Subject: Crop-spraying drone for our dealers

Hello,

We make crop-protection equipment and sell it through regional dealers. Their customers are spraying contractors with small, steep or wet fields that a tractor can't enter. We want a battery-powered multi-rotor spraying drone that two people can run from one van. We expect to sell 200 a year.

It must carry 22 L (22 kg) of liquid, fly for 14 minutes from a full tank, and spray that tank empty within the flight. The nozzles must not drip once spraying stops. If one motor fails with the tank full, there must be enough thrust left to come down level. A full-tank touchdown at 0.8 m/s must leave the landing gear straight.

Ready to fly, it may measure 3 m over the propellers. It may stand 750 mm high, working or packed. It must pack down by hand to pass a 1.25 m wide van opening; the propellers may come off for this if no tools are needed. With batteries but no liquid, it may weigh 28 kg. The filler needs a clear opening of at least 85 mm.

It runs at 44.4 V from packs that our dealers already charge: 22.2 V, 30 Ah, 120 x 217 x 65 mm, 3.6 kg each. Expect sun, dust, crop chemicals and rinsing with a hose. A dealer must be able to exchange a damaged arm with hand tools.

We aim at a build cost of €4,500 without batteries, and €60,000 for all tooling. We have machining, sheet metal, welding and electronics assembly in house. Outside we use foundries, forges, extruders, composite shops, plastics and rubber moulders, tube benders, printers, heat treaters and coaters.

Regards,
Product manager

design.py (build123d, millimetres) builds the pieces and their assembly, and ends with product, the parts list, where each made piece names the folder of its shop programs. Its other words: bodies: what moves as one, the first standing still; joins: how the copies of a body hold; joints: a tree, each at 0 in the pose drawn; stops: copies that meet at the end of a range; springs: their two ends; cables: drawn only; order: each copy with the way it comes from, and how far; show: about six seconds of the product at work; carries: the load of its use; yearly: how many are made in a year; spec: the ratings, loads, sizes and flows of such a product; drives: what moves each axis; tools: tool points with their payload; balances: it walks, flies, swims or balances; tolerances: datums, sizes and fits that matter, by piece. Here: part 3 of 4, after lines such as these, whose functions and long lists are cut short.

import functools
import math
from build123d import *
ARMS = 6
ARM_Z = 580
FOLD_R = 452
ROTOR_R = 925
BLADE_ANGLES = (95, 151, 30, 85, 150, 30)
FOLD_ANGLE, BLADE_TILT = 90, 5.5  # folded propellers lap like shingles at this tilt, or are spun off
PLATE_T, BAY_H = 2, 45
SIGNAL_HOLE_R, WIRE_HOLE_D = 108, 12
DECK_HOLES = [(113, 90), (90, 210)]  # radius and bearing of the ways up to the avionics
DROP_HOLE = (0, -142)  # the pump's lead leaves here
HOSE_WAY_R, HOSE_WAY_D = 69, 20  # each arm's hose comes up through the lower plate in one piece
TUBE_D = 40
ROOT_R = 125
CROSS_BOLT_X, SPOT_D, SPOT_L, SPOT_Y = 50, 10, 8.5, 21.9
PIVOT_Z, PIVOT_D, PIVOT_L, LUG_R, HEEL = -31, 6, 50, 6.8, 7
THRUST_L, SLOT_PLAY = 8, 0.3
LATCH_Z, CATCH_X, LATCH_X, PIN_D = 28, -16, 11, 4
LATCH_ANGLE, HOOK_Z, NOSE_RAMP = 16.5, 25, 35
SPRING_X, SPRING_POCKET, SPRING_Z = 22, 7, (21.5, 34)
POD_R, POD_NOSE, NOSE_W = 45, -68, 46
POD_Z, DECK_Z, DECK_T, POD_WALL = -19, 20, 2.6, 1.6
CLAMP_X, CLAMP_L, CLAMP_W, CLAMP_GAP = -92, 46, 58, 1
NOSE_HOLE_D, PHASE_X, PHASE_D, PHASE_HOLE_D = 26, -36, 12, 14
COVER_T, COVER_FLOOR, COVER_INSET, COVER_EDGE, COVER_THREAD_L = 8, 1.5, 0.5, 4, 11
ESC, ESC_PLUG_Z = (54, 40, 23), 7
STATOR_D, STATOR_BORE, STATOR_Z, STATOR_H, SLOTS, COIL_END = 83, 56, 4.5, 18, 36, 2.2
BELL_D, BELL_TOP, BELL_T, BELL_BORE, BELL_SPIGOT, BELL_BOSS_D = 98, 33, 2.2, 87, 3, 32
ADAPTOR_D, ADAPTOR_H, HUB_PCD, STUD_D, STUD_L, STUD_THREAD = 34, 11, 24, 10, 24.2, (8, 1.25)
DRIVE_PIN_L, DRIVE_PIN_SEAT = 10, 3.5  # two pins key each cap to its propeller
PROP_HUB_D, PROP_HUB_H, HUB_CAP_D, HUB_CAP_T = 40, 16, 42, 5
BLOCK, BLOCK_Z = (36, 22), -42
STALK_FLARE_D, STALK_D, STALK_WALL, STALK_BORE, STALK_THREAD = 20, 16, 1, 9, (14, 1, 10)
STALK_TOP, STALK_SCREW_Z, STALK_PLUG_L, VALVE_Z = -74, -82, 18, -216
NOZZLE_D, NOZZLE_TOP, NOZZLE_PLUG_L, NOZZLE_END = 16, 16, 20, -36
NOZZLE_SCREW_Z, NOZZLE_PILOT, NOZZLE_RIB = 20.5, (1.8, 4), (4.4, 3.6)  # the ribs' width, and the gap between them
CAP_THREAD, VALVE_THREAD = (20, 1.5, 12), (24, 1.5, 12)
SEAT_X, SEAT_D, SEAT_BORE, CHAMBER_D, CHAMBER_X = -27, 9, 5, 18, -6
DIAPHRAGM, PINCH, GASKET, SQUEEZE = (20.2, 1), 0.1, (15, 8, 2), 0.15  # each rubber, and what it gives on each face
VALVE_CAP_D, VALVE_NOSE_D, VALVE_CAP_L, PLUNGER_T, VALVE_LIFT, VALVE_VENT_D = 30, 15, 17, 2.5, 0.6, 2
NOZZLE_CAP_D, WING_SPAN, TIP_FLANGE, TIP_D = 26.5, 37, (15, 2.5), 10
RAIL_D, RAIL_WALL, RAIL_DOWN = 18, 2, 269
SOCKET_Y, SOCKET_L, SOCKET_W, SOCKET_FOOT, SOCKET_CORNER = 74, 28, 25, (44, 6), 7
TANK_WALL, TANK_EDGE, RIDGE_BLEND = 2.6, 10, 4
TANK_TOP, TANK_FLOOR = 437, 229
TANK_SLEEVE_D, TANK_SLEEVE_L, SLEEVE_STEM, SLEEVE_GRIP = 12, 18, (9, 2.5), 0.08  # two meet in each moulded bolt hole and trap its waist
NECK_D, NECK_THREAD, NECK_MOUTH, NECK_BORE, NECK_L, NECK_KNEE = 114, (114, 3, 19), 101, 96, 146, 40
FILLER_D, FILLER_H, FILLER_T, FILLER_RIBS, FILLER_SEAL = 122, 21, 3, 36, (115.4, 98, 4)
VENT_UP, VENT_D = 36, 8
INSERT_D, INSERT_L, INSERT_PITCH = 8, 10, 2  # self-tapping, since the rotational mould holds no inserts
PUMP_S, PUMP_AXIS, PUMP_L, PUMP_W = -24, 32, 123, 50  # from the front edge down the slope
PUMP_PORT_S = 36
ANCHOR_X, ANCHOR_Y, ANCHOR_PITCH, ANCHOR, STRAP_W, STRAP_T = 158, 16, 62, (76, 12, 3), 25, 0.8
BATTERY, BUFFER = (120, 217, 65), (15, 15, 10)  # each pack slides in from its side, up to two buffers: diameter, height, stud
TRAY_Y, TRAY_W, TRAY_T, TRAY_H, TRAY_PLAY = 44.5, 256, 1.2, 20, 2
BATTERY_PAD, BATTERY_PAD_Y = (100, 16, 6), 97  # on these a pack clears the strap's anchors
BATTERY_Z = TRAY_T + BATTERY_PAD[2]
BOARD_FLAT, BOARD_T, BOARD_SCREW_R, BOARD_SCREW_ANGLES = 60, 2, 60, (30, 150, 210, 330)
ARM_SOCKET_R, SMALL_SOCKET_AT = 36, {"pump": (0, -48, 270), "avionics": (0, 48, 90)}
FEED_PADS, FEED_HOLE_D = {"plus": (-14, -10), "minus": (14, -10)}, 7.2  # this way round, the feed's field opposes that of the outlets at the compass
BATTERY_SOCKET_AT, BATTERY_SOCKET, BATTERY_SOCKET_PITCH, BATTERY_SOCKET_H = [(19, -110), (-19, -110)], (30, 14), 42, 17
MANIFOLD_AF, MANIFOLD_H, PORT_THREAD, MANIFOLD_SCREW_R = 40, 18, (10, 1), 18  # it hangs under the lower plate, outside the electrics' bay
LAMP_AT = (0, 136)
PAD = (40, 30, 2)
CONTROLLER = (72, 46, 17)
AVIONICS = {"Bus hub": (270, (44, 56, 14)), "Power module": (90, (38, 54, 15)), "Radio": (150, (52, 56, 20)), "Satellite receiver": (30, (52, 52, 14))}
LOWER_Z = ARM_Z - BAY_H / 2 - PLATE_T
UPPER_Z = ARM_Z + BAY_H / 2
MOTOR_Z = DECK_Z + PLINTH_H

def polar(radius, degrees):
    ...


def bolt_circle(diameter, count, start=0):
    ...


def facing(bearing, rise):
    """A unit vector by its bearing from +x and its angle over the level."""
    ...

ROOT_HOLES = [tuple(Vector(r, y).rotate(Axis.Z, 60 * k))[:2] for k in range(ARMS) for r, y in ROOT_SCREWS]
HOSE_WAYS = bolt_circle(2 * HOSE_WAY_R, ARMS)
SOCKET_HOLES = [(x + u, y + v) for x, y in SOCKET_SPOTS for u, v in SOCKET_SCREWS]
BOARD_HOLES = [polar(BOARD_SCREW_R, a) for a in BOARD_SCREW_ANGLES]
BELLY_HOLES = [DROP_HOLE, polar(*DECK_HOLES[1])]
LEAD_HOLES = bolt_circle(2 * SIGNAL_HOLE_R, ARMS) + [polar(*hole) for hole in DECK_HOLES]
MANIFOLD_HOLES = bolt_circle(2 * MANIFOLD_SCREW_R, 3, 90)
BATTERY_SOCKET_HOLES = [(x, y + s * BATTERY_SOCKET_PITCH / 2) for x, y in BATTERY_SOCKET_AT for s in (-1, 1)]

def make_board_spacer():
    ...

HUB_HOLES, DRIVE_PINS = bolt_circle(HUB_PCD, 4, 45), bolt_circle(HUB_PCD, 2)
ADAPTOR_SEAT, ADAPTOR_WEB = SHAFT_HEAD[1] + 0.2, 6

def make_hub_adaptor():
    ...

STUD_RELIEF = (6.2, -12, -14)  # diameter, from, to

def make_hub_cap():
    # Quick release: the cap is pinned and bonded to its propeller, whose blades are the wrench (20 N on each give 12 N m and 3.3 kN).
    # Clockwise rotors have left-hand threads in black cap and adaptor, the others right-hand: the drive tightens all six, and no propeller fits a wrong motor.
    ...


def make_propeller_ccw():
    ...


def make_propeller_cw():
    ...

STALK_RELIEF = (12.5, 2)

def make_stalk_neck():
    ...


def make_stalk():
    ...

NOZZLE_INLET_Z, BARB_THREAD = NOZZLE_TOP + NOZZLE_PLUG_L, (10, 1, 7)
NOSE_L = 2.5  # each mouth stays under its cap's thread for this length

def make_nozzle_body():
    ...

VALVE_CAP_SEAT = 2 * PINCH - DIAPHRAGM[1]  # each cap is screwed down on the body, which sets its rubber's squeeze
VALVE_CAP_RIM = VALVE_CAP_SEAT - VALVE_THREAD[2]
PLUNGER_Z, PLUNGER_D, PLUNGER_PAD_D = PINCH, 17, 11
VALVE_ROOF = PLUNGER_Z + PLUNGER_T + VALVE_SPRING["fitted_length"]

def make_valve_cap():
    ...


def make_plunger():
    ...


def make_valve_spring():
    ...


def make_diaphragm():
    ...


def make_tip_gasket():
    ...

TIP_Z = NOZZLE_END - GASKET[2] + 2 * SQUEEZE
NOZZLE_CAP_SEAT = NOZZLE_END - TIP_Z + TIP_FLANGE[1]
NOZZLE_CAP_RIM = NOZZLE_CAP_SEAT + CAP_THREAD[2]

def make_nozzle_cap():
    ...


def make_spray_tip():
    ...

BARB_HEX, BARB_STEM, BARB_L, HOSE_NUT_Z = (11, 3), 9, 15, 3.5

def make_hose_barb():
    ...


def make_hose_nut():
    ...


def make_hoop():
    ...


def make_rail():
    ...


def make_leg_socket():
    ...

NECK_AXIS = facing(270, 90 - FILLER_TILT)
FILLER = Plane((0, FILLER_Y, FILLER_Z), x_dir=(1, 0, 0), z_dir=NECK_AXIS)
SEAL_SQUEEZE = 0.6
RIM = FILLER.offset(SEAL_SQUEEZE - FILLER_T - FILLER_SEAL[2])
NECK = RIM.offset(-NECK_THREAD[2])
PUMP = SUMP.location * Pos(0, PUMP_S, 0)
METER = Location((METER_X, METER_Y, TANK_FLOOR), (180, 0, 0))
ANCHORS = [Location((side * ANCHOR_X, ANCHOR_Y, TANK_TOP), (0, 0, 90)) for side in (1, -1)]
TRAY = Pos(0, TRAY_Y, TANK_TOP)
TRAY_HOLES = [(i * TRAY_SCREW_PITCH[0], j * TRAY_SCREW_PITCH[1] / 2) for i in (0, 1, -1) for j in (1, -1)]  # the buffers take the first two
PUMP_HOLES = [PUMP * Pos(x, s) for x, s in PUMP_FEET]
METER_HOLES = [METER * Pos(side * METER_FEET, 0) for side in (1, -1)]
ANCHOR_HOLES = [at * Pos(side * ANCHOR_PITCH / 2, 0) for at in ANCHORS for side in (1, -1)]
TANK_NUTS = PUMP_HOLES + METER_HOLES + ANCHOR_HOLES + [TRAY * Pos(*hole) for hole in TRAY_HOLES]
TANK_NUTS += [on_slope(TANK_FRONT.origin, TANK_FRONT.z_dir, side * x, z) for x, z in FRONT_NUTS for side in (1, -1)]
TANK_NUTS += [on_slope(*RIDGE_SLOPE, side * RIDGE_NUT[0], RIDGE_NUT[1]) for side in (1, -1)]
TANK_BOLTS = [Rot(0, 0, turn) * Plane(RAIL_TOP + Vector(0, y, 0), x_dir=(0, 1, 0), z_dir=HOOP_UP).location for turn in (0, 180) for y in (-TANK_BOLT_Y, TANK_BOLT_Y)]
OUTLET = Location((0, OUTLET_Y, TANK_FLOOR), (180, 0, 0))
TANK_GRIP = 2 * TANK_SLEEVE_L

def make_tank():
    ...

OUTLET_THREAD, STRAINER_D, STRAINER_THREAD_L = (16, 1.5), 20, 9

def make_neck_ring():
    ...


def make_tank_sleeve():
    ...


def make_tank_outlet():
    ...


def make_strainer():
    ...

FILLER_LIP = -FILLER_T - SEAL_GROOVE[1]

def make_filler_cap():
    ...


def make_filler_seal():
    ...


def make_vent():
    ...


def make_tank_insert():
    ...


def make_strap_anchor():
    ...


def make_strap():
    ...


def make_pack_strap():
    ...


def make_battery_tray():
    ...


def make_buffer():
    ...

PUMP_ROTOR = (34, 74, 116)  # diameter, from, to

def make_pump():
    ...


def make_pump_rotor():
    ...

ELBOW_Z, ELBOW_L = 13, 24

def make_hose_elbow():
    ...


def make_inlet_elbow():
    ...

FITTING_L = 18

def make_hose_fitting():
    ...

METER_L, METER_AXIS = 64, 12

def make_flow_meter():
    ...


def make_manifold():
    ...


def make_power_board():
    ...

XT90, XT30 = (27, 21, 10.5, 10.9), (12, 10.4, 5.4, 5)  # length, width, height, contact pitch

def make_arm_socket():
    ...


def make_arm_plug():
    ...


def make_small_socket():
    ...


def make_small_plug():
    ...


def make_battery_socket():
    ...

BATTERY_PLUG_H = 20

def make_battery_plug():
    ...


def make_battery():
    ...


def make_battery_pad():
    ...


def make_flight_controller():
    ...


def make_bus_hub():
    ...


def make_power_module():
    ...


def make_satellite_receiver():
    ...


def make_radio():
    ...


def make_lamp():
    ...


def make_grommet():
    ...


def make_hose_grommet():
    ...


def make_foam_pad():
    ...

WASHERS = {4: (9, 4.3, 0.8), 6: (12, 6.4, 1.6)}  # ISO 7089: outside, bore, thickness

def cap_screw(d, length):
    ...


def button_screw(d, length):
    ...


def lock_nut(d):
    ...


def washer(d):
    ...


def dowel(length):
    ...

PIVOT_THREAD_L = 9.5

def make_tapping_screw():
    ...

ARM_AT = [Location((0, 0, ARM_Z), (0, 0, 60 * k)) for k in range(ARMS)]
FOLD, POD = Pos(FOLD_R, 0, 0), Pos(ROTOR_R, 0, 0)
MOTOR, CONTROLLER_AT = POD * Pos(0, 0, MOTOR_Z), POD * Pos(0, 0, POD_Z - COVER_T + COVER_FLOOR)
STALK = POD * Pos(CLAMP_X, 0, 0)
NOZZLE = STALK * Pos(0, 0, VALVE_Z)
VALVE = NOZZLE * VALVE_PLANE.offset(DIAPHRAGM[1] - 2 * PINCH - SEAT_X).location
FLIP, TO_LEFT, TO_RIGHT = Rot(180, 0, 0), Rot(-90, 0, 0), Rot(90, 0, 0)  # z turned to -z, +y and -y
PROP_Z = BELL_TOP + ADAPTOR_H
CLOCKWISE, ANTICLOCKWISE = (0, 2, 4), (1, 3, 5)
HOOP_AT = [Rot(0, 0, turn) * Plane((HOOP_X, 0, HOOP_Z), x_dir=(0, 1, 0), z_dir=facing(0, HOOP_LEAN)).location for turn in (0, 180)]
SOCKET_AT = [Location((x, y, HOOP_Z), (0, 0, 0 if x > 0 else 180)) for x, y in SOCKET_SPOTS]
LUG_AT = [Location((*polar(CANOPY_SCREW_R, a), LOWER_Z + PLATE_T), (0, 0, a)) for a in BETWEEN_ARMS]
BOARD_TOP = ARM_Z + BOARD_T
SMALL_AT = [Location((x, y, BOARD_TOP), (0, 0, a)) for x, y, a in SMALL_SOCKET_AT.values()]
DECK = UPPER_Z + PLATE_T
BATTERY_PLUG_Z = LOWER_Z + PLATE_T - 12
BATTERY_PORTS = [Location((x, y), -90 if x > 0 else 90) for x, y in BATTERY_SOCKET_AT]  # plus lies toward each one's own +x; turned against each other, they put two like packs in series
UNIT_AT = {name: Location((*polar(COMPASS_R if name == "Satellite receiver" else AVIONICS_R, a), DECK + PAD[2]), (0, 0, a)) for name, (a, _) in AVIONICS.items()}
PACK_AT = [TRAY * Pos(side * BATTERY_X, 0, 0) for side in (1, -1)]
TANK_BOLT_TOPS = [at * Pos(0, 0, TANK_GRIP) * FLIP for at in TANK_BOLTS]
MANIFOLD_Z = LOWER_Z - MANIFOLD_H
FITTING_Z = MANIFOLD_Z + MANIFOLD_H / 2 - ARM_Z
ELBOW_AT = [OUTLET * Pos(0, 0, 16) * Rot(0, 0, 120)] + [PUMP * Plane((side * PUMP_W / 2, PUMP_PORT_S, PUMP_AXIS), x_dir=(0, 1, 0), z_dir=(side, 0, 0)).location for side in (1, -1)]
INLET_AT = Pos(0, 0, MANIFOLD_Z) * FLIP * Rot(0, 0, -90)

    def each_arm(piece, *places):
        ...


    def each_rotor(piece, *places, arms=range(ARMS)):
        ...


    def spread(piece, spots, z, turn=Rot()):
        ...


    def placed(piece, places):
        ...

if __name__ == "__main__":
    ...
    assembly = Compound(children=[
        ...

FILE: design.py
        *each_rotor(make_hub_adaptor(), Pos(0, 0, BELL_TOP), arms=ANTICLOCKWISE),  # Hub adaptor
        *each_rotor(cap_screw(3, 12), *[Pos(x, y, BELL_TOP + ADAPTOR_WEB) for x, y in HUB_HOLES]),  # Hub screw
        *each_rotor(dowel(DRIVE_PIN_L), *[Pos(x, y, PROP_Z + PROP_HUB_H + DRIVE_PIN_SEAT) * FLIP for x, y in DRIVE_PINS]),  # Drive pin
        *each_rotor(make_propeller_cw(), Pos(0, 0, PROP_Z), arms=CLOCKWISE),  # Propeller CW
        *each_rotor(make_propeller_ccw(), Pos(0, 0, PROP_Z), arms=ANTICLOCKWISE),  # Propeller CCW
        *each_rotor(make_hub_cap(), Pos(0, 0, PROP_Z + PROP_HUB_H), arms=CLOCKWISE),  # Black hub cap
        *each_rotor(make_hub_cap(), Pos(0, 0, PROP_Z + PROP_HUB_H), arms=ANTICLOCKWISE),  # Silver hub cap
        *each_arm(make_stalk_neck(), STALK * Pos(0, 0, BLOCK_Z)),  # Stalk neck
        *each_arm(make_stalk(), STALK * Pos(0, 0, STALK_TOP)),  # Stalk
        *each_arm(cap_screw(2, 3), *[STALK * Pos(0, side * STALK_D / 2, STALK_SCREW_Z) * turn for side, turn in ((1, TO_LEFT), (-1, TO_RIGHT))]),  # Stalk screw
        *each_arm(make_nozzle_body(), NOZZLE),  # Nozzle body
        *each_arm(make_hose_barb(), NOZZLE * Pos(0, 0, NOZZLE_INLET_Z)),  # Hose barb
        *each_arm(make_hose_nut(), NOZZLE * Pos(0, 0, NOZZLE_INLET_Z + HOSE_NUT_Z)),  # Hose nut
        *each_arm(make_tapping_screw(), *[NOZZLE * Pos(0, side * STALK_D / 2, NOZZLE_SCREW_Z) * turn for side, turn in ((1, TO_LEFT), (-1, TO_RIGHT))]),  # Nozzle screw
        *each_arm(make_diaphragm(), VALVE * Pos(0, 0, PINCH - DIAPHRAGM[1])),  # Diaphragm
        *each_arm(make_plunger(), VALVE * Pos(0, 0, PLUNGER_Z)),  # Plunger
        *each_arm(make_valve_spring(), VALVE * Pos(0, 0, PLUNGER_Z + PLUNGER_T)),  # Valve spring
        *each_arm(make_valve_cap(), VALVE),  # Valve cap
        *each_arm(make_tip_gasket(), NOZZLE * Pos(0, 0, TIP_Z - SQUEEZE)),  # Tip gasket
        *each_arm(make_spray_tip(), NOZZLE * Pos(0, 0, TIP_Z)),  # Spray tip
        *each_arm(make_nozzle_cap(), NOZZLE * Pos(0, 0, TIP_Z - TIP_FLANGE[1]) * Rot(0, 0, 40)),  # Nozzle cap
        *placed(make_hoop(), HOOP_AT),  # Hoop
        *placed(make_rail(), [at * Pos(0, -RAIL_DOWN, 0) for at in HOOP_AT]),  # Rail
        *placed(make_leg_socket(), [at * TO_RIGHT for at in SOCKET_AT]),  # Leg socket
        *placed(cap_screw(5, 35), [at * Pos(SOCKET_W / 2, 0, 0) * Rot(0, 90, 0) for at in SOCKET_AT]),  # Leg bolt
        *placed(lock_nut(5), [at * Pos(-SOCKET_W / 2, 0, 0) * Rot(0, -90, 0) for at in SOCKET_AT]),  # Leg nut
        *spread(cap_screw(4, 8), SOCKET_HOLES, LOWER_Z + PLATE_T),  # Socket screw
        make_tank(),  # Tank-1
        *placed(make_tank_sleeve(), TANK_BOLTS + TANK_BOLT_TOPS),  # Tank sleeve
        *placed(cap_screw(6, 65), [at * Pos(0, 0, -RAIL_D) * FLIP for at in TANK_BOLTS]),  # Tank bolt
        *placed(washer(6), [at * Pos(0, 0, TANK_GRIP) for at in TANK_BOLTS]),  # Tank washer
        *placed(lock_nut(6), [at * Pos(0, 0, TANK_GRIP + WASHERS[6][2]) for at in TANK_BOLTS]),  # Tank nut
        *placed(make_tank_insert(), TANK_NUTS),  # Tank insert
        FILLER.location * make_filler_cap(),  # Filler cap-1
        NECK.location * make_neck_ring(),  # Neck ring-1
        RIM.location * Pos(0, 0, -SEAL_SQUEEZE / 2) * make_filler_seal(),  # Filler seal-1
        FILLER.location * Pos(0, VENT_UP, 0) * make_vent(),  # Vent-1
        OUTLET * make_tank_outlet(),  # Tank outlet-1
        OUTLET * Pos(0, 0, -TANK_WALL) * FLIP * make_strainer(),  # Strainer-1
        PUMP * make_pump(),  # Pump-1
        PUMP * Pos(0, 0, PUMP_AXIS) * TO_LEFT * make_pump_rotor(),  # Pump rotor-1
        *placed(make_hose_elbow(), ELBOW_AT),  # Hose elbow
        METER * make_flow_meter(),  # Flow meter-1
        *placed(cap_screw(4, 12), [at * Pos(0, 0, 4) for at in PUMP_HOLES + METER_HOLES]),  # Pump screw
        Pos(0, 0, MANIFOLD_Z) * make_manifold(),  # Manifold-1
        *spread(cap_screw(3, 10), MANIFOLD_HOLES, LOWER_Z + PLATE_T),  # Manifold screw
        INLET_AT * make_inlet_elbow(),  # Inlet elbow-1
        *each_arm(make_hose_fitting(), Pos(MANIFOLD_AF / 2, 0, FITTING_Z) * Rot(0, 90, 0)),  # Hose fitting
        *spread(make_hose_grommet(), HOSE_WAYS, LOWER_Z),  # Hose grommet
        Pos(0, 0, ARM_Z) * make_power_board(),  # Power board-1
        *spread(make_board_spacer(), BOARD_HOLES, LOWER_Z + PLATE_T),  # Board spacer
        *spread(cap_screw(3, 8), BOARD_HOLES, LOWER_Z, FLIP),  # Spacer screw
        *spread(cap_screw(3, 8), BOARD_HOLES, BOARD_TOP),  # Board screw
        *each_arm(make_arm_socket(), Pos(ARM_SOCKET_R, 0, BOARD_T)),  # Arm socket
        *each_arm(make_arm_plug(), Pos(ARM_SOCKET_R + XT90[0], 0, BOARD_T)),  # Arm plug
        *placed(make_small_socket(), SMALL_AT),  # Small socket
        *placed(make_small_plug(), [at * Pos(XT30[0], 0, 0) for at in SMALL_AT]),  # Small plug
        *placed(make_battery_socket(), [at * Pos(0, 0, LOWER_Z + PLATE_T) for at in BATTERY_PORTS]),  # Battery socket
        *spread(cap_screw(3, 8), BATTERY_SOCKET_HOLES, LOWER_Z, FLIP),  # Plug screw
        *placed(make_battery_plug(), [at * Pos(0, 0, BATTERY_PLUG_Z) for at in BATTERY_PORTS]),  # Battery plug
        TRAY * make_battery_tray(),  # Battery tray-1
        *placed(make_buffer(), [TRAY * Pos(*hole, TRAY_T) for hole in TRAY_HOLES[:2]]),  # Buffer
        *placed(button_screw(4, 8), [TRAY * Pos(*hole, TRAY_T) for hole in TRAY_HOLES[2:]]),  # Tray screw
        *placed(make_battery_pad(), [at * Pos(0, side * BATTERY_PAD_Y, TRAY_T) for at in PACK_AT for side in (1, -1)]),  # Battery pad
        *placed(make_battery(), [at * Pos(0, 0, BATTERY_Z) for at in PACK_AT]),  # Battery
        *placed(make_pack_strap(), PACK_AT),  # Pack strap
        Pos(0, ANCHOR_Y, TANK_TOP) * make_strap(),  # Strap-1
        *placed(washer(4), ANCHOR_HOLES),  # Anchor washer
        *placed(make_strap_anchor(), [at * Pos(0, 0, WASHERS[4][2]) for at in ANCHORS]),  # Strap anchor
        *placed(button_screw(4, 10), [at * Pos(0, 0, WASHERS[4][2] + ANCHOR[2]) for at in ANCHOR_HOLES]),  # Anchor screw
        *placed(make_foam_pad(), [Pos(0, 0, DECK)] + [at * Pos(0, 0, -PAD[2]) * Rot(0, 0, 90) for at in UNIT_AT.values()]),  # Foam pad
        Pos(0, 0, DECK + PAD[2]) * make_flight_controller(),  # Flight controller-1
        UNIT_AT["Bus hub"] * make_bus_hub(),  # Bus hub-1
        UNIT_AT["Radio"] * make_radio(),  # Radio-1
        UNIT_AT["Power module"] * make_power_module(),  # Power module-1
        UNIT_AT["Satellite receiver"] * make_satellite_receiver(),  # Satellite receiver-1
        *spread(make_grommet(), BELLY_HOLES, LOWER_Z),  # Grommet
        *spread(make_grommet(), LEAD_HOLES, DECK, FLIP),  # Deck grommet
        Pos(*LAMP_AT, LOWER_Z) * FLIP * make_lamp(),  # Lamp-1
    ])


# ================================================================ Product
BLACK, RED, COATED, CARBON, STEEL = "#1c1d20 anodised aluminium", "#b5323f anodised aluminium", "#1c1d20 paint", "#26282b anodised aluminium", "stainless steel"
ZINC_FLAKE = "#2a2b2e paint"  # black zinc-flake coat
ALLOY, HARD_ALLOY, NYLON, ACETAL = "aluminium 6061-T6", "aluminium 7075-T6", "PA6-GF30", "acetal (POM)"


def made(name, material, finish, **more):
    return {name: {"folder": name.lower().replace(" ", "_"), "material": material, "finish": finish, **more}}


def bought(name, what, finish=STEEL, **more):
    return {name: {"bought": what, "finish": finish, **more}}


def thread(male, d, pitch, start, end):
    """A thread from one point to another; a number stands for a height on the z axis."""
    start, end = ([0, 0, p] if isinstance(p, (int, float)) else list(p) for p in (start, end))
    return {"male": male, "d": d, "pitch": pitch, "from": start, "to": end}


HUB_CAP_THREAD, ADAPTOR_THREAD = thread(True, *STUD_THREAD, -STUD_L, STUD_RELIEF[2]), thread(False, *STUD_THREAD, ADAPTOR_H, ADAPTOR_SEAT)
LEFT_HAND = {"left": True}
MOTOR_KIT = "frameless outrunner motor 8318, 36 slots, 42 poles, 100 rpm/V, 44.4 V 3000 W"
PUMP_UNIT = "diaphragm pump 5 L/min, 3.5 bar, with brushless motor 44.4 V 60 W and driver"
GROMMET = "cable grommet for a 12 mm hole in a 2 mm panel"
HOSE_UNION = "push-on fitting for 8 x 6 hose, M10 x 1 with face seal"
BATTERY_CONNECTOR = "keyed, 10 mm pins, 250 A, 500 A for 30 s"
# Every screw, stud and stalk that goes into tapped metal is set with medium threadlocker, and through bolts have nylon-insert nuts. The hub caps tighten themselves.
PIECES = {
    **made("Lower plate", HARD_ALLOY, CARBON), **made("Upper plate", HARD_ALLOY, CARBON),
    **made("Canopy", "ASA", "#d93552 plastic"), **made("Canopy lug", "aluminium 5052-H32", "aluminium"),
    **made("Arm root", "aluminium A356", "#26282b paint"), **made("Arm collar", "rubber EPDM", "black rubber"),
    **made("Hinge fork", HARD_ALLOY, BLACK), **made("Hinge tongue", HARD_ALLOY, BLACK), **made("Latch", HARD_ALLOY, BLACK),
    **made("Pivot bush", "phenolic laminate", "#3a2a1e plastic"), **made("Thrust sleeve", "stainless steel 303", STEEL),
    **made("Latch spring", "stainless steel 304", STEEL), **made("Arm tube", ALLOY, CARBON),
    **made("Hose bush", ACETAL, "black plastic"), **made("Motor mount", HARD_ALLOY, BLACK), **made("Pod cover", ALLOY, BLACK),
    **made("Nozzle clamp", HARD_ALLOY, BLACK, threads=[thread(False, *STALK_THREAD[:2], -BLOCK_Z, TUBE_D / 2)]),
    **made("Motor base", ALLOY, RED), **made("Motor bell", ALLOY, RED), **made("Motor shaft", "stainless steel 420", STEEL),
    **made("Inner spacer", ALLOY, "aluminium"), **made("Outer spacer", ALLOY, "aluminium"), **made("Shaft washer", "stainless steel 303", STEEL),
    **made("Hub adaptor", HARD_ALLOY, BLACK, threads=[ADAPTOR_THREAD]),
    **made("Left-hand adaptor", HARD_ALLOY, BLACK, folder="left_hand_adaptor", threads=[ADAPTOR_THREAD | LEFT_HAND]),
    **made("Black hub cap", HARD_ALLOY, "#34373d anodised aluminium", threads=[HUB_CAP_THREAD | LEFT_HAND]),
    **made("Silver hub cap", HARD_ALLOY, "aluminium", threads=[HUB_CAP_THREAD]),
    **made("Stalk neck", ALLOY, BLACK, threads=[thread(True, *STALK_THREAD[:2], STALK_THREAD[2], STALK_RELIEF[1])]), **made("Stalk", ALLOY, CARBON),
    **made("Nozzle body", NYLON, "black plastic", threads=[
        thread(True, *CAP_THREAD[:2], NOZZLE_END + NOSE_L + 1, NOZZLE_END + CAP_THREAD[2] + 2), thread(True, *VALVE_THREAD[:2], (SEAT_X + NOSE_L + 1, 0, 0), (SEAT_X + VALVE_THREAD[2] + 2, 0, 0)),
        thread(False, *BARB_THREAD[:2], NOZZLE_INLET_Z, NOZZLE_INLET_Z - BARB_THREAD[2] - 1)]),
    **made("Valve cap", NYLON, "black plastic", threads=[thread(False, *VALVE_THREAD[:2], VALVE_CAP_RIM, VALVE_CAP_SEAT)]),

    **made("Nozzle cap", "PP", "#e2b418 plastic", threads=[thread(False, *CAP_THREAD[:2], NOZZLE_CAP_RIM, NOZZLE_CAP_SEAT)]),
    **made("Plunger", ACETAL, "white plastic"), **made("Valve spring", "stainless steel 304", STEEL),
    **made("Diaphragm", "rubber FKM", "black rubber"), **made("Tip gasket", "rubber FKM", "black rubber"),
    **made("Hoop", ALLOY, COATED), **made("Rail", ALLOY, COATED), **made("Leg socket", HARD_ALLOY, BLACK),
    **made("Tank", "HDPE", "#f1f0ea plastic"), **made("Neck ring", "HDPE", "#f1f0ea plastic", threads=[thread(True, *NECK_THREAD[:2], NECK_THREAD[2] - 4, 0)]),
    **made("Tank sleeve", ALLOY, "aluminium"), **made("Battery tray", "aluminium 5052-H32", "aluminium"), **made("Tank outlet", "HDPE", "black plastic"),
    **made("Filler cap", "PP", "#1059b0 plastic", threads=[thread(False, *NECK_THREAD[:2], -FILLER_H, FILLER_LIP)]),
    **made("Filler seal", "rubber EPDM", "black rubber"), **made("Strap anchor", "aluminium 5052-H32", BLACK),
    **made("Manifold", ACETAL, "white plastic"), **made("Power board", "FR4", "green"), **made("Board spacer", ALLOY, "aluminium"),
    **made("Foam pad", "foam", "dark grey foam"), **made("Battery pad", "rubber EPDM", "black rubber"),
    **bought("Lug nut", "CLINCH M3"), **bought("Canopy screw", "ISO4762 M3x6"), **bought("Lower screw", "ISO4762 M5x12"), **bought("Upper screw", "ISO4762 M5x12"),
    **bought("Cross bolt", "ISO4762 M4x50"), **bought("Cross nut", "ISO10511 M4"), **bought("Pivot nut", "ISO7040 M5", ZINC_FLAKE),
    **bought("Pivot screw", "shoulder screw ISO 7379 6 x 50, M5", ZINC_FLAKE, material="alloy steel 42CrMo4", grams=14,
             threads=[thread(True, 5, 0.8, -PIVOT_L, -PIVOT_L - PIVOT_THREAD_L)]),
    **bought("Brake springs", "ten disc springs DIN 2093 A 12.5 x 6.2 x 0.7, stacked as five nested pairs", ZINC_FLAKE, material="spring steel", grams=5),
    **bought("Pivot washer", "ISO7089 M6", ZINC_FLAKE), **bought("Nozzle screw", "TAPPING 2.2x4.5"), **bought("Tray screw", "ISO7380 M4x8"),
    **bought("Latch pin", "ISO2338 4x24"), **bought("Drive pin", "ISO2338 4x10"), **bought("Cover screw", "ISO7380 M3x16"), **bought("Clamp screw", "ISO4762 M3x10"),
    **bought("Motor screw", "ISO4762 M4x10"), **bought("Shaft screw", "ISO7380 M5x12"), **bought("Hub screw", "ISO4762 M3x12"), **bought("Stalk screw", "ISO4762 M2x3"),
    **bought("Leg bolt", "ISO4762 M5x35"), **bought("Leg nut", "ISO7040 M5"), **bought("Socket screw", "ISO4762 M4x8"),
    **bought("Tank bolt", "ISO4762 M6x65", ZINC_FLAKE), **bought("Tank nut", "ISO7040 M6", ZINC_FLAKE), **bought("Pump screw", "ISO4762 M4x12"),
    **bought("Manifold screw", "ISO4762 M3x10"), **bought("Spacer screw", "ISO4762 M3x8"), **bought("Board screw", "ISO4762 M3x8"),
    **bought("Plug screw", "ISO4762 M3x8"), **bought("Anchor screw", "ISO7380 M4x10"), **bought("Anchor washer", "ISO7089 M4"), **bought("Tank washer", "ISO7089 M6", ZINC_FLAKE),
    **bought("Bearing outer", "BEARING 6901"), **bought("Bearing inner", "BEARING 6901"),
    **bought("Stator", MOTOR_KIT, "copper", material="electrical steel M270-35A", grams=350),
    **bought("Magnet ring", MOTOR_KIT, "#1c1d20 paint", material="steel C45", grams=135),
    **bought("Speed controller", "potted brushless speed controller 12S 80 A with XT90 socket", "black plastic", material="aluminium 6061-T6", grams=70),
    **bought("Propeller CW", "carbon propeller 32 x 11 inch, clockwise", "#33363a plastic", material="carbon fibre", grams=125),
    **bought("Propeller CCW", "carbon propeller 32 x 11 inch, anticlockwise", "#33363a plastic", material="carbon fibre", grams=125),
    **bought("Spray tip", "full-cone spray tip, 0.33 L/min at 3 bar", "#e2b418 plastic", material=ACETAL, grams=2),
    **bought("Hose barb", HOSE_UNION, "white plastic", material=ACETAL, grams=1,
             threads=[thread(True, *BARB_THREAD[:2], 0, -BARB_THREAD[2]), thread(True, *BARB_THREAD[:2], BARB_STEM, BARB_HEX[1])]),
    **bought("Hose nut", "union nut M10 x 1 for 8 x 6 hose", "white plastic", material=ACETAL, grams=1, threads=[thread(False, *BARB_THREAD[:2], 0, BARB_STEM - HOSE_NUT_Z + 1)]),
    **bought("Tank insert", "self-tapping threaded insert for plastics M4, 8 x 10", "#55524c paint", material="stainless steel 303", grams=2.5,
             threads=[thread(False, 4, 0.7, 0, -INSERT_L), thread(True, INSERT_D, -INSERT_PITCH, 0, -INSERT_L)]),
    **bought("Buffer", "rubber buffer 15 x 15 with stud M4 x 10", "black rubber", material="rubber NR", grams=5, threads=[thread(True, 4, 0.7, 0, -BUFFER[2])]),
    **bought("Vent", "snap-in tank vent valve 8 mm", "#9aa3ad plastic", material="PP", grams=2),
    **bought("Strainer", "screw-in suction strainer M16 x 1.5, 50 mesh", "white plastic", material="PP", grams=4, threads=[thread(True, *OUTLET_THREAD, 0, -STRAINER_THREAD_L)]),
    **bought("Pump", PUMP_UNIT, "black plastic", material=NYLON, grams=290,
             threads=[thread(False, *OUTLET_THREAD, (side * PUMP_W / 2, PUMP_PORT_S, PUMP_AXIS), (side * (PUMP_W / 2 - 10), PUMP_PORT_S, PUMP_AXIS)) for side in (1, -1)]),
    **bought("Pump rotor", PUMP_UNIT, material="steel C45", grams=98),
    **bought("Hose elbow", "push-in elbow 12 mm, M16 x 1.5 with face seal", "#2a6f9e plastic", material=ACETAL, grams=14, threads=[thread(True, *OUTLET_THREAD, 0, -6)]),
    **bought("Inlet elbow", "push-in elbow 12 mm, M10 x 1 with face seal", "#2a6f9e plastic", material=ACETAL, grams=12, threads=[thread(True, *PORT_THREAD, 0, -6)]),
    **bought("Hose fitting", "push-in fitting 8 mm, M10 x 1 with face seal", "#2a6f9e plastic", material=ACETAL, grams=5, threads=[thread(True, *PORT_THREAD, 0, -6)]),
    **bought("Flow meter", "turbine flow sensor 5 V, 0.2 to 6 L/min", "black plastic", material=ACETAL, grams=35),
    **bought("Arm socket", "XT90 board socket 90 A", "yellow plastic", material="PA6", grams=7),
    **bought("Arm plug", "XT90 plug 90 A", "yellow plastic", material="PA6", grams=7), **bought("Pod plug", "XT90 plug 90 A", "yellow plastic", material="PA6", grams=7),
    **bought("Small socket", "XT30 board socket 15 A", "yellow plastic", material="PA6", grams=2), **bought("Small plug", "XT30 plug 15 A", "yellow plastic", material="PA6", grams=1),
    **bought("Battery socket", "anti-spark panel socket, " + BATTERY_CONNECTOR, "yellow plastic", material="PA6", grams=25,
             threads=[thread(False, 3, 0.5, (side * BATTERY_SOCKET_PITCH / 2, 0, 0), (side * BATTERY_SOCKET_PITCH / 2, 0, 6)) for side in (1, -1)]),
    **bought("Battery plug", "anti-spark plug, " + BATTERY_CONNECTOR, "yellow plastic", material="PA6", grams=25),
    **bought("Battery", "lithium polymer battery pack 6S 22.2 V 30 Ah 25 C, with 400 A fuse, protection board and thermistor", "#c9ccd1 plastic", material="PC", grams=3600),
    **bought("Strap", "hook-and-loop battery strap 25 x 600", "black fabric", material="fabric", grams=9, flexible=True),
    **bought("Pack strap", "hook-and-loop battery strap 25 x 500", "black fabric", material="fabric", grams=8, flexible=True),
    **bought("Flight controller", "agricultural flight controller 5 V 5 W", "#2b2d31 paint", material=ALLOY, grams=87),
    **bought("Bus hub", "CAN bus hub 12 V", "black plastic", material="ABS", grams=40),
    **bought("Radio", "radio link 2.4 GHz 12 V 6 W with fan", "black plastic", material="ABS", grams=65),
    **bought("Power module", "power module 44.4 V to 12 V and 5 V, 40 W", "#2b2d31 paint", material=ALLOY, grams=41),
    **bought("Satellite receiver", "satellite receiver and compass module 5 V", "black plastic", material="ABS", grams=45),
    **bought("Grommet", GROMMET, "black rubber", material="rubber EPDM", grams=1), **bought("Deck grommet", GROMMET, "black rubber", material="rubber EPDM", grams=1),
    **bought("Hose grommet", "membrane grommet for a 20 mm hole in a 2 mm panel", "black rubber", material="rubber EPDM", grams=1),
    **bought("Phase grommet", "cable grommet for a 14 mm hole in a 2.6 mm panel", "black rubber", material="rubber EPDM", grams=0.5),
    **bought("Lamp", "LED night lamp 12 V 3 W", "white plastic", material="PC", grams=14),
}

# Copies of a piece on one arm, where there are several
ON_EACH_ARM = {"Lower screw": 4, "Upper screw": 4, "Cross bolt": 2, "Cross nut": 2, "Pivot bush": 2, "Latch pin": 2, "Cover screw": 3, "Clamp screw": 4,
               "Motor screw": 4, "Bearing outer": 2, "Bearing inner": 2, "Hub screw": 4, "Drive pin": 2, "Stalk screw": 2, "Nozzle screw": 2}
UP, DOWN, OUT, IN, LEFT, RIGHT = (0, 0, 1), (0, 0, -1), (1, 0, 0), (-1, 0, 0), (0, 1, 0), (0, -1, 0)


def of(k, *names):
    """The copies of these pieces on arm k."""
    return [f"{name}-{k * ON_EACH_ARM.get(name, 1) + i + 1}" for name in names for i in range(ON_EACH_ARM.get(name, 1))]


def one(k, name, which=0):
    return of(k, name)[which]


def numbered(name, count, first=1):
    return [f"{name}-{first + i}" for i in range(count)]


def handed(k):
    """Propeller, cap and adaptor of rotor k."""
    names = ("Propeller CW", "Black hub cap", "Left-hand adaptor") if k in CLOCKWISE else ("Propeller CCW", "Silver hub cap", "Hub adaptor")
    return [f"{name}-{k // 2 + 1}" for name in names]


def point(place, p=(0, 0, 0)):
    return [round(v, 3) for v in (place * Pos(*p)).position]


def way(place, direction):
    return [round(v, 6) for v in (place * Pos(Vector(direction).normalized())).position - place.position]


def put(copies, direction=None, travel=60, place=Pos()):
    step = {"put": [copies] if isinstance(copies, str) else list(copies)}
    return step if direction is None else {**step, "from": way(place, direction), "travel": travel}


def put_by(copy, place, *moves):
    """A copy that comes in round a corner; the moves run from its place outward."""
    return {"put": [copy], "path": [[round(v * Vector(move).length, 3) for v in way(place, move)] for move in moves]}


BLADES_ACROSS = [(60 * k - angle) % 180 - 90 + BLADE_TILT for k, angle in enumerate(BLADE_ANGLES)]  # folded, each propeller laps over one neighbour and under the other
BODIES, JOINS, JOINTS, STOPS, SPRINGS, DRIVES = {"frame": ["Lower plate-1"]}, [], [], [], [], []
for k, arm in enumerate(ARM_AT):
    n, across = k + 1, way(arm, LEFT)
    BODIES[f"arm {n}"] = [one(k, "Cross bolt", 1), one(k, "Cross nut", 1), one(k, "Latch pin", 1)] + of(
        k, "Hinge tongue", "Pivot bush", "Latch spring", "Arm tube", "Hose bush", "Motor mount", "Pod cover", "Cover screw", "Speed controller", "Pod plug", "Phase grommet",
        "Nozzle clamp", "Clamp screw", "Motor base", "Motor screw", "Stator", "Bearing outer", "Outer spacer", "Stalk neck", "Stalk", "Stalk screw", "Nozzle body", "Nozzle screw",
        "Hose barb", "Hose nut", "Diaphragm", "Valve spring", "Valve cap", "Tip gasket", "Spray tip", "Nozzle cap")
    BODIES[f"latch {n}"], BODIES[f"plunger {n}"] = of(k, "Latch"), of(k, "Plunger")
    BODIES[f"rotor {n}"] = handed(k) + of(k, "Motor bell", "Magnet ring", "Motor shaft", "Bearing inner", "Inner spacer", "Shaft washer", "Shaft screw", "Hub screw", "Drive pin")
    JOINS += [of(k, a, b) + [how] for a, b, how in (
        ("Arm root", "Hinge fork", "glue"), ("Arm tube", "Hinge tongue", "glue"), ("Speed controller", "Pod cover", "glue"),
        ("Stator", "Motor base", "glue"), ("Magnet ring", "Motor bell", "glue"), ("Motor shaft", "Motor bell", "press"), ("Phase grommet", "Motor mount", "snap"),
        ("Motor mount", "Arm tube", "clamp"), ("Nozzle clamp", "Arm tube", "clamp"),
        ("Arm collar", "Arm root", "press"),  # rubber, stretched on by hand
        ("Arm plug", "Arm socket", "press"), ("Pod plug", "Speed controller", "press"),  # plugged in by hand and held by its sprung contacts
        ("Lug nut", "Canopy lug", "press"))]  # self-clinching
    JOINS += [[copy, one(k, holder), "press"] for name, holder in (("Pivot bush", "Hinge tongue"), ("Bearing outer", "Motor base")) for copy in of(k, name)]
    propeller, cap, _ = handed(k)
    JOINS += [[cap, propeller, "glue"]] + [[pin, cap, "glue"] for pin in of(k, "Drive pin")]
    JOINS += [[one(k, "Latch pin", 0), one(k, "Hinge fork"), "press"], [one(k, "Latch pin", 1), one(k, "Hinge tongue"), "press"], [one(k, "Arm socket"), "Power board-1", "solder"],
              [one(k, "Canopy lug"), "Canopy-1", "glue"], [one(k, "Hose grommet"), "Lower plate-1", "snap"]]
    JOINTS += [
        {"name": f"fold {n}", "type": "hinge", "on": "frame", "moves": f"arm {n}", "at": point(arm * FOLD, (0, 0, PIVOT_Z)), "axis": across, "range": [0, FOLD_ANGLE],
         "after": {f"latch {n}": LATCH_ANGLE, f"rotor {n}": BLADES_ACROSS[k]}, "holds_by": [one(k, "Latch"), one(k, "Latch pin", 0)]},
        {"name": f"latch {n}", "type": "hinge", "on": f"arm {n}", "moves": f"latch {n}", "at": point(arm * FOLD, (LATCH_X, 0, LATCH_Z)), "axis": across, "range": [0, LATCH_ANGLE]},
        {"name": f"rotor {n}", "type": "hinge", "on": f"arm {n}", "moves": f"rotor {n}", "at": point(arm * MOTOR), "axis": [0, 0, 1]},
        {"name": f"valve {n}", "type": "slide", "on": f"arm {n}", "moves": f"plunger {n}", "at": point(arm * VALVE), "axis": way(arm * VALVE, UP), "range": [0, VALVE_LIFT],
         "holds_by": "load"}]
    STOPS += [{"joint": f"valve {n}", "at": at, "between": of(k, "Plunger", stop)} for at, stop in ((0, "Diaphragm"), (VALVE_LIFT, "Valve cap"))]
    SPRINGS.append({"copy": one(k, "Valve spring"), "from": [f"plunger {n}", point(arm * VALVE, (0, 0, PLUNGER_Z + PLUNGER_T))], "to": [f"arm {n}", point(arm * VALVE, (0, 0, VALVE_ROOF))]})
    STOPS += [{"joint": f"fold {n}", "at": at, "between": of(k, "Hinge tongue", "Hinge fork")} for at in (0, FOLD_ANGLE)]
    STOPS += [{"joint": f"latch {n}", "at": at, "between": of(k, "Latch", "Hinge tongue")} for at in (0, LATCH_ANGLE)]
    SPRINGS.append({"copy": one(k, "Latch spring"), "from": [f"arm {n}", point(arm * FOLD, (SPRING_X, 0, SPRING_Z[0]))], "to": [f"latch {n}", point(arm * FOLD, (SPRING_X, 0, SPRING_Z[1]))]})
    # 100 rpm/V gives 0.095 N m an ampere: 36 A rated, 63 A at peak. Hover at 47 kg takes 3.1 N m at 2,650 rpm; 6 N m gives 150 N at 3,700 rpm.
    DRIVES.append({"joint": f"rotor {n}", "by": of(k, "Stator", "Magnet ring"), "rated": 3.4, "peak": 6, "speed": 22200})
BODIES["pump rotor"] = ["Pump rotor-1"]
JOINTS.append({"name": "pump", "type": "hinge", "on": "frame", "moves": "pump rotor", "at": point(PUMP, (0, PUMP_ROTOR[1], PUMP_AXIS)), "axis": way(PUMP, LEFT)})
DRIVES.append({"joint": "pump", "by": ["Pump-1", "Pump rotor-1"], "rated": 0.15, "peak": 0.3, "speed": 18000})
UNITS = ["Flight controller-1"] + [f"{name}-1" for name in AVIONICS]
JOINS += [[f"Rail-{n}", f"Hoop-{n}", "weld"] for n in (1, 2)]
JOINS += [[copy, "Tank-1", "press"] for copy in numbered("Tank sleeve", 2 * len(TANK_BOLTS))]
JOINS += [[copy, "Tank-1", "weld"] for copy in ("Tank outlet-1", "Neck ring-1")]  # by spinning
JOINS += [["Vent-1", "Filler cap-1", "snap"], ["Lamp-1", "Lower plate-1", "glue"]]
JOINS += [[f"Foam pad-{n + 1}", other, "glue"] for n, unit in enumerate(UNITS) for other in (unit, "Upper plate-1")]  # self-adhesive on both faces
JOINS += [[copy, "Upper plate-1", "snap"] for copy in numbered("Deck grommet", len(LEAD_HOLES))]
for n in (1, 2):
    JOINS += [[f"Grommet-{n}", "Lower plate-1", "snap"], [f"Small socket-{n}", "Power board-1", "solder"]]
    JOINS += [["Strap-1", f"Strap anchor-{n}", "tie"], [f"Pack strap-{n}", "Battery tray-1", "tie"]]
    JOINS += [[pad, "Battery tray-1", "glue"] for pad in numbered("Battery pad", 2, 2 * n - 1)]  # self-adhesive
    JOINS += [[f"Small plug-{n}", f"Small socket-{n}", "press"], [f"Battery plug-{n}", f"Battery socket-{n}", "press"]]  # plugged in by hand


def cable(d, finish, *legs):
    """legs: (body, place, [(point, direction), ...]) for each stretch."""
    return {"d": d, "finish": finish, "through": [[body, point(place, p), way(place, direction)] for body, place, stops in legs for p, direction in stops]}


def fixed(d, finish, *stops):
    return cable(d, finish, ("frame", Pos(), stops))


def slack(y, z):
    """Two loose turns round the outer tube's axis, from that place in its section: they pay out the 35 mm that folding takes."""
    start, length, quarters = OUTER_BOLT + 25, 220, 8
    spots = [Vector(0, y, z).rotate(Axis.X, 90 * i) * 1.35 + Vector(start + length * i / quarters, 0, 0) for i in range(quarters + 1)]
    return [(tuple(p), (length / quarters * 2 / math.pi, -p.Z, p.Y) if 0 < i < quarters else OUT) for i, p in enumerate(spots)]


def port(place, p, direction):
    return point(place, p), way(place, direction)


def controller_port(bearing, z):
    """Where a lead from that side meets the flight controller."""
    x, y = polar(1, bearing)
    return (*polar(1 / max(abs(x) / CONTROLLER[0], abs(y) / CONTROLLER[1]) / 2, bearing), z), (x, y, 0)


# Supply: two 6S packs in series give 44.4 V, 130 A in loaded hover and 378 A with all six drives at peak, through each pack's 400 A fuse, two anti-spark plugs
#   (250 A, 500 A for 30 s) and 4 AWG silicone leads (21 mm2, 14 W/m in hover) to the power board. Pulling a plug cuts every drive.
# 44.4 V, 6 x 22 A (63 A at peak): XT90 outlets and 10 AWG leads, plugged at both ends, to the six speed controllers (80 A); three 10 AWG phase leads from each to its stator.
#   The controllers freewheel and never brake, so the torque on a hub cap keeps its sense. One that fails may still brake its motor; the catch that must then hold the cap is missing.
#   The phase and signal leads have plugs, and each arm's leads a braided sleeve where they pass the cross bolts; these are not drawn
# 44.4 V, 2 A: fused XT30 outlet and a two-core lead to the pump, which has its driver inside.
# 44.4 V, 1 A: fused XT30 outlet and a two-core lead to the power module, which feeds 5 V and 12 V to the flight controller.
# From the flight controller: a throttle lead to each speed controller; supply and data to bus hub, radio with its fan, satellite receiver and lamp;
#   one lead for the flow meter's pulses that goes on to the pump's speed input. The radio disarms the motors; there is no wired stop button.
# Liquid: strainer, 12 mm hose, pump, flow meter, 12 mm riser, manifold, six 8 mm hoses through the arms and stalks, check valves, tips. No joint lies between the plates.
PLUS, MINUS, HOSE = "red rubber", "black rubber", "#dfe6e8 plastic"
ESC_END, ESC_TOP, LEAD_Z = ROTOR_R - ESC[0] / 2, POD_Z - COVER_T + COVER_FLOOR + ESC[2], DECK + PAD[2] + 6
INNER_BOLT, OUTER_BOLT, STALK_R = FOLD_R - CROSS_BOLT_X, FOLD_R + CROSS_BOLT_X, ROTOR_R + CLAMP_X
PLUG_END, PLUG_PIN_Y, PLUG_PIN_Z = 0.75 * XT90[0], XT90[3] / 2, XT90[2] / 2
TWIST_R, TWIST_Z, TWIST_PITCH = 110, 4, 6  # an arm's two plugs stand back to back, so its leads make half a turn here to join plus to plus
CABLES = []
for k, arm in enumerate(ARM_AT):
    outer = f"arm {k + 1}"
    for side, finish in ((1, PLUS), (-1, MINUS)):
        y = side * PLUG_PIN_Y
        CABLES.append(cable(5.3, finish,
                            ("frame", arm, [((ARM_SOCKET_R + XT90[0] + PLUG_END, -y, BOARD_T + PLUG_PIN_Z), OUT), ((TWIST_R, 0, TWIST_Z + side * TWIST_PITCH / 2), (1, side * 0.25, 0)),
                                            ((ROOT_R + 10, side * 5, 7), OUT), ((INNER_BOLT, side * 5, 7), OUT)]),
                            (outer, arm, [((OUTER_BOLT, side * 5, 7), OUT), *slack(side * 5, 7), ((STALK_R - 45, side * 10, 2), OUT), ((STALK_R, side * 8, -5), OUT),
                                          ((ROTOR_R + POD_NOSE - 2, y, -7), OUT), ((ESC_END - PLUG_END, y, ESC_TOP - ESC[2] + ESC_PLUG_Z + PLUG_PIN_Z), OUT)])))
    CABLES.append(cable(2.5, "white rubber", ("frame", Pos(), [controller_port(60 * k, LEAD_Z)]),
                        ("frame", arm, [((SIGNAL_HOLE_R - 11, 0, LEAD_Z - ARM_Z), OUT), ((SIGNAL_HOLE_R, 0, DECK - ARM_Z - 2), DOWN), ((SIGNAL_HOLE_R + 11, 0, 12), OUT), ((INNER_BOLT, 0, 12), OUT)]),
                        (outer, arm, [((OUTER_BOLT, 0, 12), OUT), *slack(0, 12), ((STALK_R - 30, 0, 15.5), OUT), ((STALK_R + 25, 0, 8), (1, 0, -0.3)), ((ESC_END, 0, ESC_TOP - 2), OUT)])))
    for (x, y), finish in zip(bolt_circle(6.2, 3), (PLUS, "yellow rubber", MINUS)):
        CABLES.append(cable(5.3, finish, (outer, arm * POD, [((x - 19, 1.4 * y, ESC_TOP), (-1, 0, 0.3)), ((PHASE_X + x, y, DECK_Z - DECK_T - 2), UP),
                                                             ((PHASE_X + x, y, MOTOR_Z + STATOR_Z - COIL_END), UP)])))
    CABLES.append(cable(8, HOSE, ("frame", arm, [((MANIFOLD_AF / 2 + FITTING_L, 0, FITTING_Z), OUT), ((HOSE_WAY_R - 22, 0, FITTING_Z), OUT), ((HOSE_WAY_R, 0, -(BAY_H + PLATE_T) / 2), facing(0, 49)),
                                                 ((HOSE_WAY_R + 36, 0, -8), OUT), ((INNER_BOLT, 0, -8), OUT)]),
                        (outer, arm, [((OUTER_BOLT, 0, -8), OUT), *slack(0, -8), ((STALK_R - 29, 0, 8), OUT), ((STALK_R, 0, -21), DOWN), ((STALK_R, 0, VALVE_Z + NOZZLE_INLET_Z + BARB_L), DOWN)])))
MAIN_D, MAIN_BEND, MAIN_PITCH = 10, 32, 15
PLUG_FOOT, FEED_Z, PACK_FRONT = BATTERY_PLUG_Z - BATTERY_PLUG_H, LOWER_Z + PLATE_T + 11.5, TRAY_Y - BATTERY[1] / 2
(PLUG_X, PLUG_Y), PACK_LEAD_Z = BATTERY_SOCKET_AT[0], PLUG_FOOT - MAIN_BEND
for side, pole, finishes in ((-1, "plus", (PLUS, MINUS)), (1, "minus", (MINUS, PLUS))):
    for x, y, finish in zip((98, 110), (PLUG_Y + MAIN_PITCH / 2, PLUG_Y - MAIN_PITCH / 2), finishes):
        CABLES.append(fixed(MAIN_D, finish, ((side * x, PACK_FRONT, PACK_LEAD_Z), RIGHT), ((side * x, y + MAIN_BEND, PACK_LEAD_Z), RIGHT), ((side * (x - MAIN_BEND), y, PACK_LEAD_Z), (-side, 0, 0)),
                            ((side * (PLUG_X + MAIN_BEND), y, PACK_LEAD_Z), (-side, 0, 0)), ((side * PLUG_X, y, PLUG_FOOT), UP)))
    x, y = FEED_PADS[pole]
    CABLES.append(fixed(MAIN_D, finishes[0], ((side * PLUG_X, PLUG_Y + BATTERY_SOCKET[0] / 2, FEED_Z), LEFT), ((x, y - 26, FEED_Z), LEFT), ((x, y, ARM_Z - 3), facing(90, 35))))
CABLES.append(fixed(MAIN_D, PLUS, *[((side * (PLUG_X - BATTERY_SOCKET[1] / 2), PLUG_Y - MAIN_PITCH / 2, FEED_Z), IN) for side in (1, -1)]))  # the series link
PUMP_PLUG, MODULE_PLUG = (port(at, (1.75 * XT30[0], 0, XT30[2] / 2), OUT) for at in SMALL_AT)
CABLES.append(fixed(6.5, MINUS, PUMP_PLUG, ((0, DROP_HOLE[1] + 23, PUMP_PLUG[0][2]), RIGHT), ((*DROP_HOLE, LOWER_Z + PLATE_T + 4), DOWN), ((*DROP_HOLE, LOWER_Z - 2), DOWN),
                    ((52, -160, 518), (1, -0.7, -0.5)), ((98, -192, 479), (0.25, -0.5, -1)), ((100, -232, 377), (-0.1, -0.35, -1)), ((72, -252, 318), (-1, -0.2, -0.9)),
                    port(PUMP, (3 - PUMP_W / 2, 9, 22), OUT)))
MODULE_HOLE = polar(*DECK_HOLES[0])
CABLES.append(fixed(3.5, PLUS, MODULE_PLUG, ((0, MODULE_HOLE[1] - 16, BOARD_TOP + 3), LEFT), ((*MODULE_HOLE, UPPER_Z), UP), ((*MODULE_HOLE, DECK + 18), UP), ((0, MODULE_HOLE[1] - 13, DECK + 31), RIGHT),
                    ((0, MODULE_HOLE[1] - 26, DECK + PAD[2] + AVIONICS["Power module"][1][2]), DOWN)))
for name, (bearing, size) in AVIONICS.items():
    CABLES.append(fixed(3, MINUS, controller_port(bearing, LEAD_Z), port(UNIT_AT[name], (-size[0] / 2, 0, 6), OUT)))
DOWN_X, DOWN_Y = polar(*DECK_HOLES[1])
for side, rest in ((1, [((DOWN_X + 10, -20, LOWER_Z - 24), LEFT), ((DOWN_X + 10, 130, LOWER_Z - 28), LEFT), ((-70, 195, 440), (0, 0.45, -1)), ((-70, 244, 297), DOWN),
                        ((-40, 150, TANK_FLOOR), (0.4, -1, -0.5)), port(METER, (-12.5, 0, 20), OUT)]),
                   (-1, [((DOWN_X + 18, -32, LOWER_Z - 20), (0.5, 1, 0)), ((DOWN_X + 24, 90, LOWER_Z - 20), LEFT), ((LAMP_AT[0] - 15, LAMP_AT[1], LOWER_Z - 5), OUT)])):
    y = DOWN_Y + side * 2
    CABLES.append(fixed(2.5, "grey rubber", ((-CONTROLLER[0] / 2, -14 + side * 2, LEAD_Z), IN), ((DOWN_X + 9, y + 6, LEAD_Z), facing(210, 0)), ((DOWN_X, y, DECK - 2), DOWN),
                        ((DOWN_X, y, LOWER_Z), DOWN), *rest))
CABLES.append(fixed(2.5, "grey rubber", port(METER, (12.5, 0, 20), OUT), ((56, 10, TANK_FLOOR - 32), RIGHT), ((22, -110, TANK_FLOOR - 36), (-0.3, -1, 0.2)), port(PUMP, (-8, PUMP_L, PUMP_AXIS + 6), RIGHT)))
OUTLET_PORT, SUCTION_PORT, PRESSURE_PORT, RISER_PORT = (port(at, (ELBOW_L, 0, ELBOW_Z), OUT) for at in ELBOW_AT + [INLET_AT])


def entering(stop):
    return stop[0], [-v for v in stop[1]]


CABLES.append(fixed(12, HOSE, OUTLET_PORT, ((-38, -140, TANK_FLOOR - 24), (0, -1, 0.3)), entering(SUCTION_PORT)))
CABLES.append(fixed(12, HOSE, PRESSURE_PORT, ((38, -110, TANK_FLOOR - 24), LEFT), port(METER, (0, METER_L / 2, METER_AXIS), RIGHT)))
CABLES.append(fixed(12, HOSE, port(METER, (0, -METER_L / 2, METER_AXIS), RIGHT), ((10, 185, TANK_FLOOR + 10), (-0.1, 1, 0.6)), ((0, 246, 322), UP), ((0, 188, 470), (0, -0.5, 1)),
                    ((0, 120, RISER_PORT[0][2]), RIGHT), entering(RISER_PORT)))


def group(name, *steps):
    return {"group": name, "steps": list(steps)}


def arm_groups(k):
    """What is built on the bench for one arm: motor, propeller, pod, nozzle, inner and outer arm, and the whole arm with its leads and hose."""
    n, arm = k + 1, ARM_AT[k]

    def step(copies, direction=None, travel=60):
        return put(of(k, copies) if copies in PIECES else copies, direction, travel, arm) if isinstance(copies, str) else put(copies, direction, travel, arm)

    bearings, (propeller, cap, adaptor) = list(zip(of(k, "Bearing outer"), of(k, "Bearing inner"))), handed(k)
    return [
        group(f"bell {n}", step("Motor bell"), step("Motor shaft", UP), step("Magnet ring", DOWN), step([adaptor], UP), step("Hub screw", UP)),
        group(f"motor {n}", step("Motor base"), step(bearings[1], DOWN), step("Outer spacer", DOWN), step("Inner spacer", DOWN), step(bearings[0], DOWN), step("Stator", UP),
              step(f"@bell {n}", UP), step("Shaft washer", DOWN), step("Shaft screw", DOWN)),
        group(f"propeller {n}", put(cap), step("Drive pin", DOWN), step([propeller], DOWN)),
        group(f"cover {n}", step("Pod cover"), step("Speed controller", UP), put_by(one(k, "Pod plug"), arm, (-14, 0, 0), (0, 0, 40))),
        group(f"pod {n}", step("Motor mount"), step("Phase grommet", UP), step(f"@motor {n}", UP), step("Motor screw", DOWN)),
        group(f"stalk {n}", step("Stalk neck"), step("Stalk", DOWN), step(one(k, "Stalk screw", 0), LEFT), step(one(k, "Stalk screw", 1), RIGHT)),
        group(f"nozzle {n}", step("Nozzle body"), step("Hose barb", UP), step("Diaphragm", IN), step("Plunger", IN), step("Valve spring", IN), step("Valve cap", IN),
              step("Tip gasket", DOWN), step("Spray tip", DOWN), step("Nozzle cap", DOWN), step("Hose nut", UP)),
        group(f"inner arm {n}", step("Arm root"), step("Arm collar", OUT, 260), step("Hinge fork", OUT, 70), step(one(k, "Cross bolt", 0), LEFT),
              step(one(k, "Cross nut", 0), RIGHT), step(one(k, "Latch pin", 0), LEFT), put_by(one(k, "Thrust sleeve"), arm, (0, -THRUST_L - 2, 0), (0, 0, -30))),
        group(f"outer arm {n}", step("Arm tube"), step("Hinge tongue", IN, 70), step(one(k, "Cross bolt", 1), LEFT), step(one(k, "Cross nut", 1), RIGHT),
              step(one(k, "Pivot bush", 0), LEFT), step(one(k, "Pivot bush", 1), RIGHT), step(f"@pod {n}", UP), step("Nozzle clamp", DOWN), step("Hose bush", DOWN), step("Clamp screw", UP),
              step(f"@stalk {n}", DOWN)),
        # Leads and hose are drawn through once the hinge is pinned. They are plugged and clamped outside the pod and the stalk, which cover and nozzle then close.
        group(f"arm {n}", step(f"@inner arm {n}"), step(f"@outer arm {n}", OUT, 40), step("Brake springs", LEFT, 20), step("Pivot screw", LEFT), step("Pivot washer", RIGHT, 20),
              step("Pivot nut", RIGHT, 20), step("Latch spring", UP), step("Latch", UP), step(one(k, "Latch pin", 1), LEFT, 40),
              step(f"@cover {n}", DOWN), step("Cover screw", DOWN), step(f"@nozzle {n}", DOWN), step(one(k, "Nozzle screw", 0), LEFT), step(one(k, "Nozzle screw", 1), RIGHT))]


def singly(name, places, direction=UP, travel=40, first=1):
    """One step a copy, each along its own axis."""
    return [put(f"{name}-{first + i}", direction, travel, place) for i, place in enumerate(places)]


ORDER = [step for k in range(ARMS) for step in arm_groups(k)]
for n, hoop in enumerate(HOOP_AT):
    sockets = [(2 * n + i + 1, SOCKET_AT[2 * n + i]) for i in (0, 1)]
    ORDER.append(group(f"leg {n + 1}", put(f"Hoop-{n + 1}"), put(f"Rail-{n + 1}", RIGHT, 80, hoop), *[step for i, at in sockets for step in (
        put(f"Leg socket-{i}", (0, -at.position.Y, 0), 42), put(f"Leg bolt-{i}", OUT, 45, at), put(f"Leg nut-{i}", IN, 20, at))]))
ORDER += [
    group("outlet", put("Tank outlet-1"), put("Strainer-1", UP)),
    group("filler", put("Filler cap-1"), put("Vent-1", NECK_AXIS), put("Filler seal-1", -NECK_AXIS)),
    group("pump", put(["Pump-1", "Pump rotor-1"])),
    group("tank", put("Tank-1"), *singly("Tank insert", TANK_NUTS, travel=20), *singly("Tank sleeve", TANK_BOLTS, DOWN, 25),
          *[put_by(f"Tank sleeve-{n}", at, (0, 0, TANK_SLEEVE_L + 1), (0, -80, 0)) for n, at in enumerate(TANK_BOLTS, len(TANK_BOLTS) + 1)]),
    group("undercarriage", put("@tank"), put("Battery tray-1", UP), put(numbered("Buffer", 2) + numbered("Tray screw", 4), UP), put(numbered("Battery pad", 4), UP),
          put(numbered("Anchor washer", 4), UP), put(numbered("Strap anchor", 2), UP), put(numbered("Anchor screw", 4), UP), put("@outlet", DOWN), put("Hose elbow-1", DOWN),
          put("@pump", UP, 40, PUMP), put("Flow meter-1", DOWN), *singly("Pump screw", PUMP_HOLES + METER_HOLES), *singly("Hose elbow", ELBOW_AT[1:], first=2), put("Neck ring-1", NECK_AXIS), put("@filler", NECK_AXIS),
          *[put(f"@leg {n + 1}", (0, -0.3, 1), 400, hoop) for n, hoop in enumerate(HOOP_AT)], *singly("Tank bolt", TANK_BOLTS, DOWN, 70),
          *[put_by(f"{name}-{i + 1}", at, (0, 0, 13), (0, -80, 0)) for i, at in enumerate(TANK_BOLTS) for name in ("Tank washer", "Tank nut")]),
    group("manifold", put("Manifold-1"), *singly("Hose fitting", ARM_AT, OUT)),
    group("board", put("Power board-1"), put(numbered("Arm socket", ARMS) + numbered("Small socket", 2), UP)),
    *[group(f"lug {k + 1}", put(of(k, "Canopy lug")), put(of(k, "Lug nut"), UP)) for k in range(ARMS)],
    group("canopy", put("Canopy-1"), *[put(f"@lug {k + 1}", DOWN) for k in range(ARMS)]),
    put("Lower plate-1"), put(numbered("Hose grommet", ARMS), DOWN), put("@manifold", DOWN), put(numbered("Manifold screw", 3), UP), put("Inlet elbow-1", DOWN),
    put(numbered("Battery socket", 2), UP), put(numbered("Plug screw", 4), DOWN), put("Lamp-1", DOWN), put(numbered("Grommet", 2), DOWN),
    put(numbered("Board spacer", 4), UP), put(numbered("Spacer screw", 4), DOWN), put("@board", UP), put(numbered("Board screw", 4), UP),
    *[step for k in range(ARMS) for step in (put(f"@arm {k + 1}", UP), put(of(k, "Lower screw"), DOWN))],
    put("@undercarriage", DOWN, 100), put(numbered("Socket screw", len(SOCKET_HOLES)), UP),
    *singly("Arm plug", ARM_AT, OUT, 20), *singly("Small plug", SMALL_AT, OUT, 20),  # the bay is still open; later its windows let the fingers in
    put("Upper plate-1", UP), put(numbered("Upper screw", len(ROOT_HOLES)), UP), put(numbered("Deck grommet", len(LEAD_HOLES)), UP),
    put(numbered("Foam pad", len(UNITS)), UP), put(UNITS, UP),
    put("@canopy", UP, 140), *[put_by(one(k, "Canopy screw"), at, (0, 0, -24), (200, 0, 0)) for k, at in enumerate(LUG_AT)],
    *[put_by(f"Battery-{n}", Pos(), (400 * side, 0, 0), (600 * side, 500, 0)) for n, side in ((1, 1), (2, -1))],
    {"put": numbered("Pack strap", 2), "in_place": "threaded"}, {"put": ["Strap-1"], "in_place": "threaded"},
    *[put_by(f"Battery plug-{n}", Pos(), (0, 0, -14), (0, -200, 0)) for n in (1, 2)],
    *[put(f"@propeller {k + 1}", UP) for k in range(ARMS)]]

ALL = range(1, ARMS + 1)
SHOW = [{"move": {**{f"latch {n}": LATCH_ANGLE for n in ALL}, **{f"rotor {n}": BLADES_ACROSS[n - 1] for n in ALL}}, "seconds": 0.5},
        {"move": {f"fold {n}": FOLD_ANGLE for n in ALL}, "seconds": 1.5},
        {"move": {f"fold {n}": 0 for n in ALL}, "seconds": 1.5},
        {"move": {f"latch {n}": 0 for n in ALL}, "seconds": 0.3},
        {"move": {**{f"rotor {n}": -2160 if n - 1 in CLOCKWISE else 2160 for n in ALL}, "pump": 2160}, "light": True, "seconds": 3, "steady": True}]
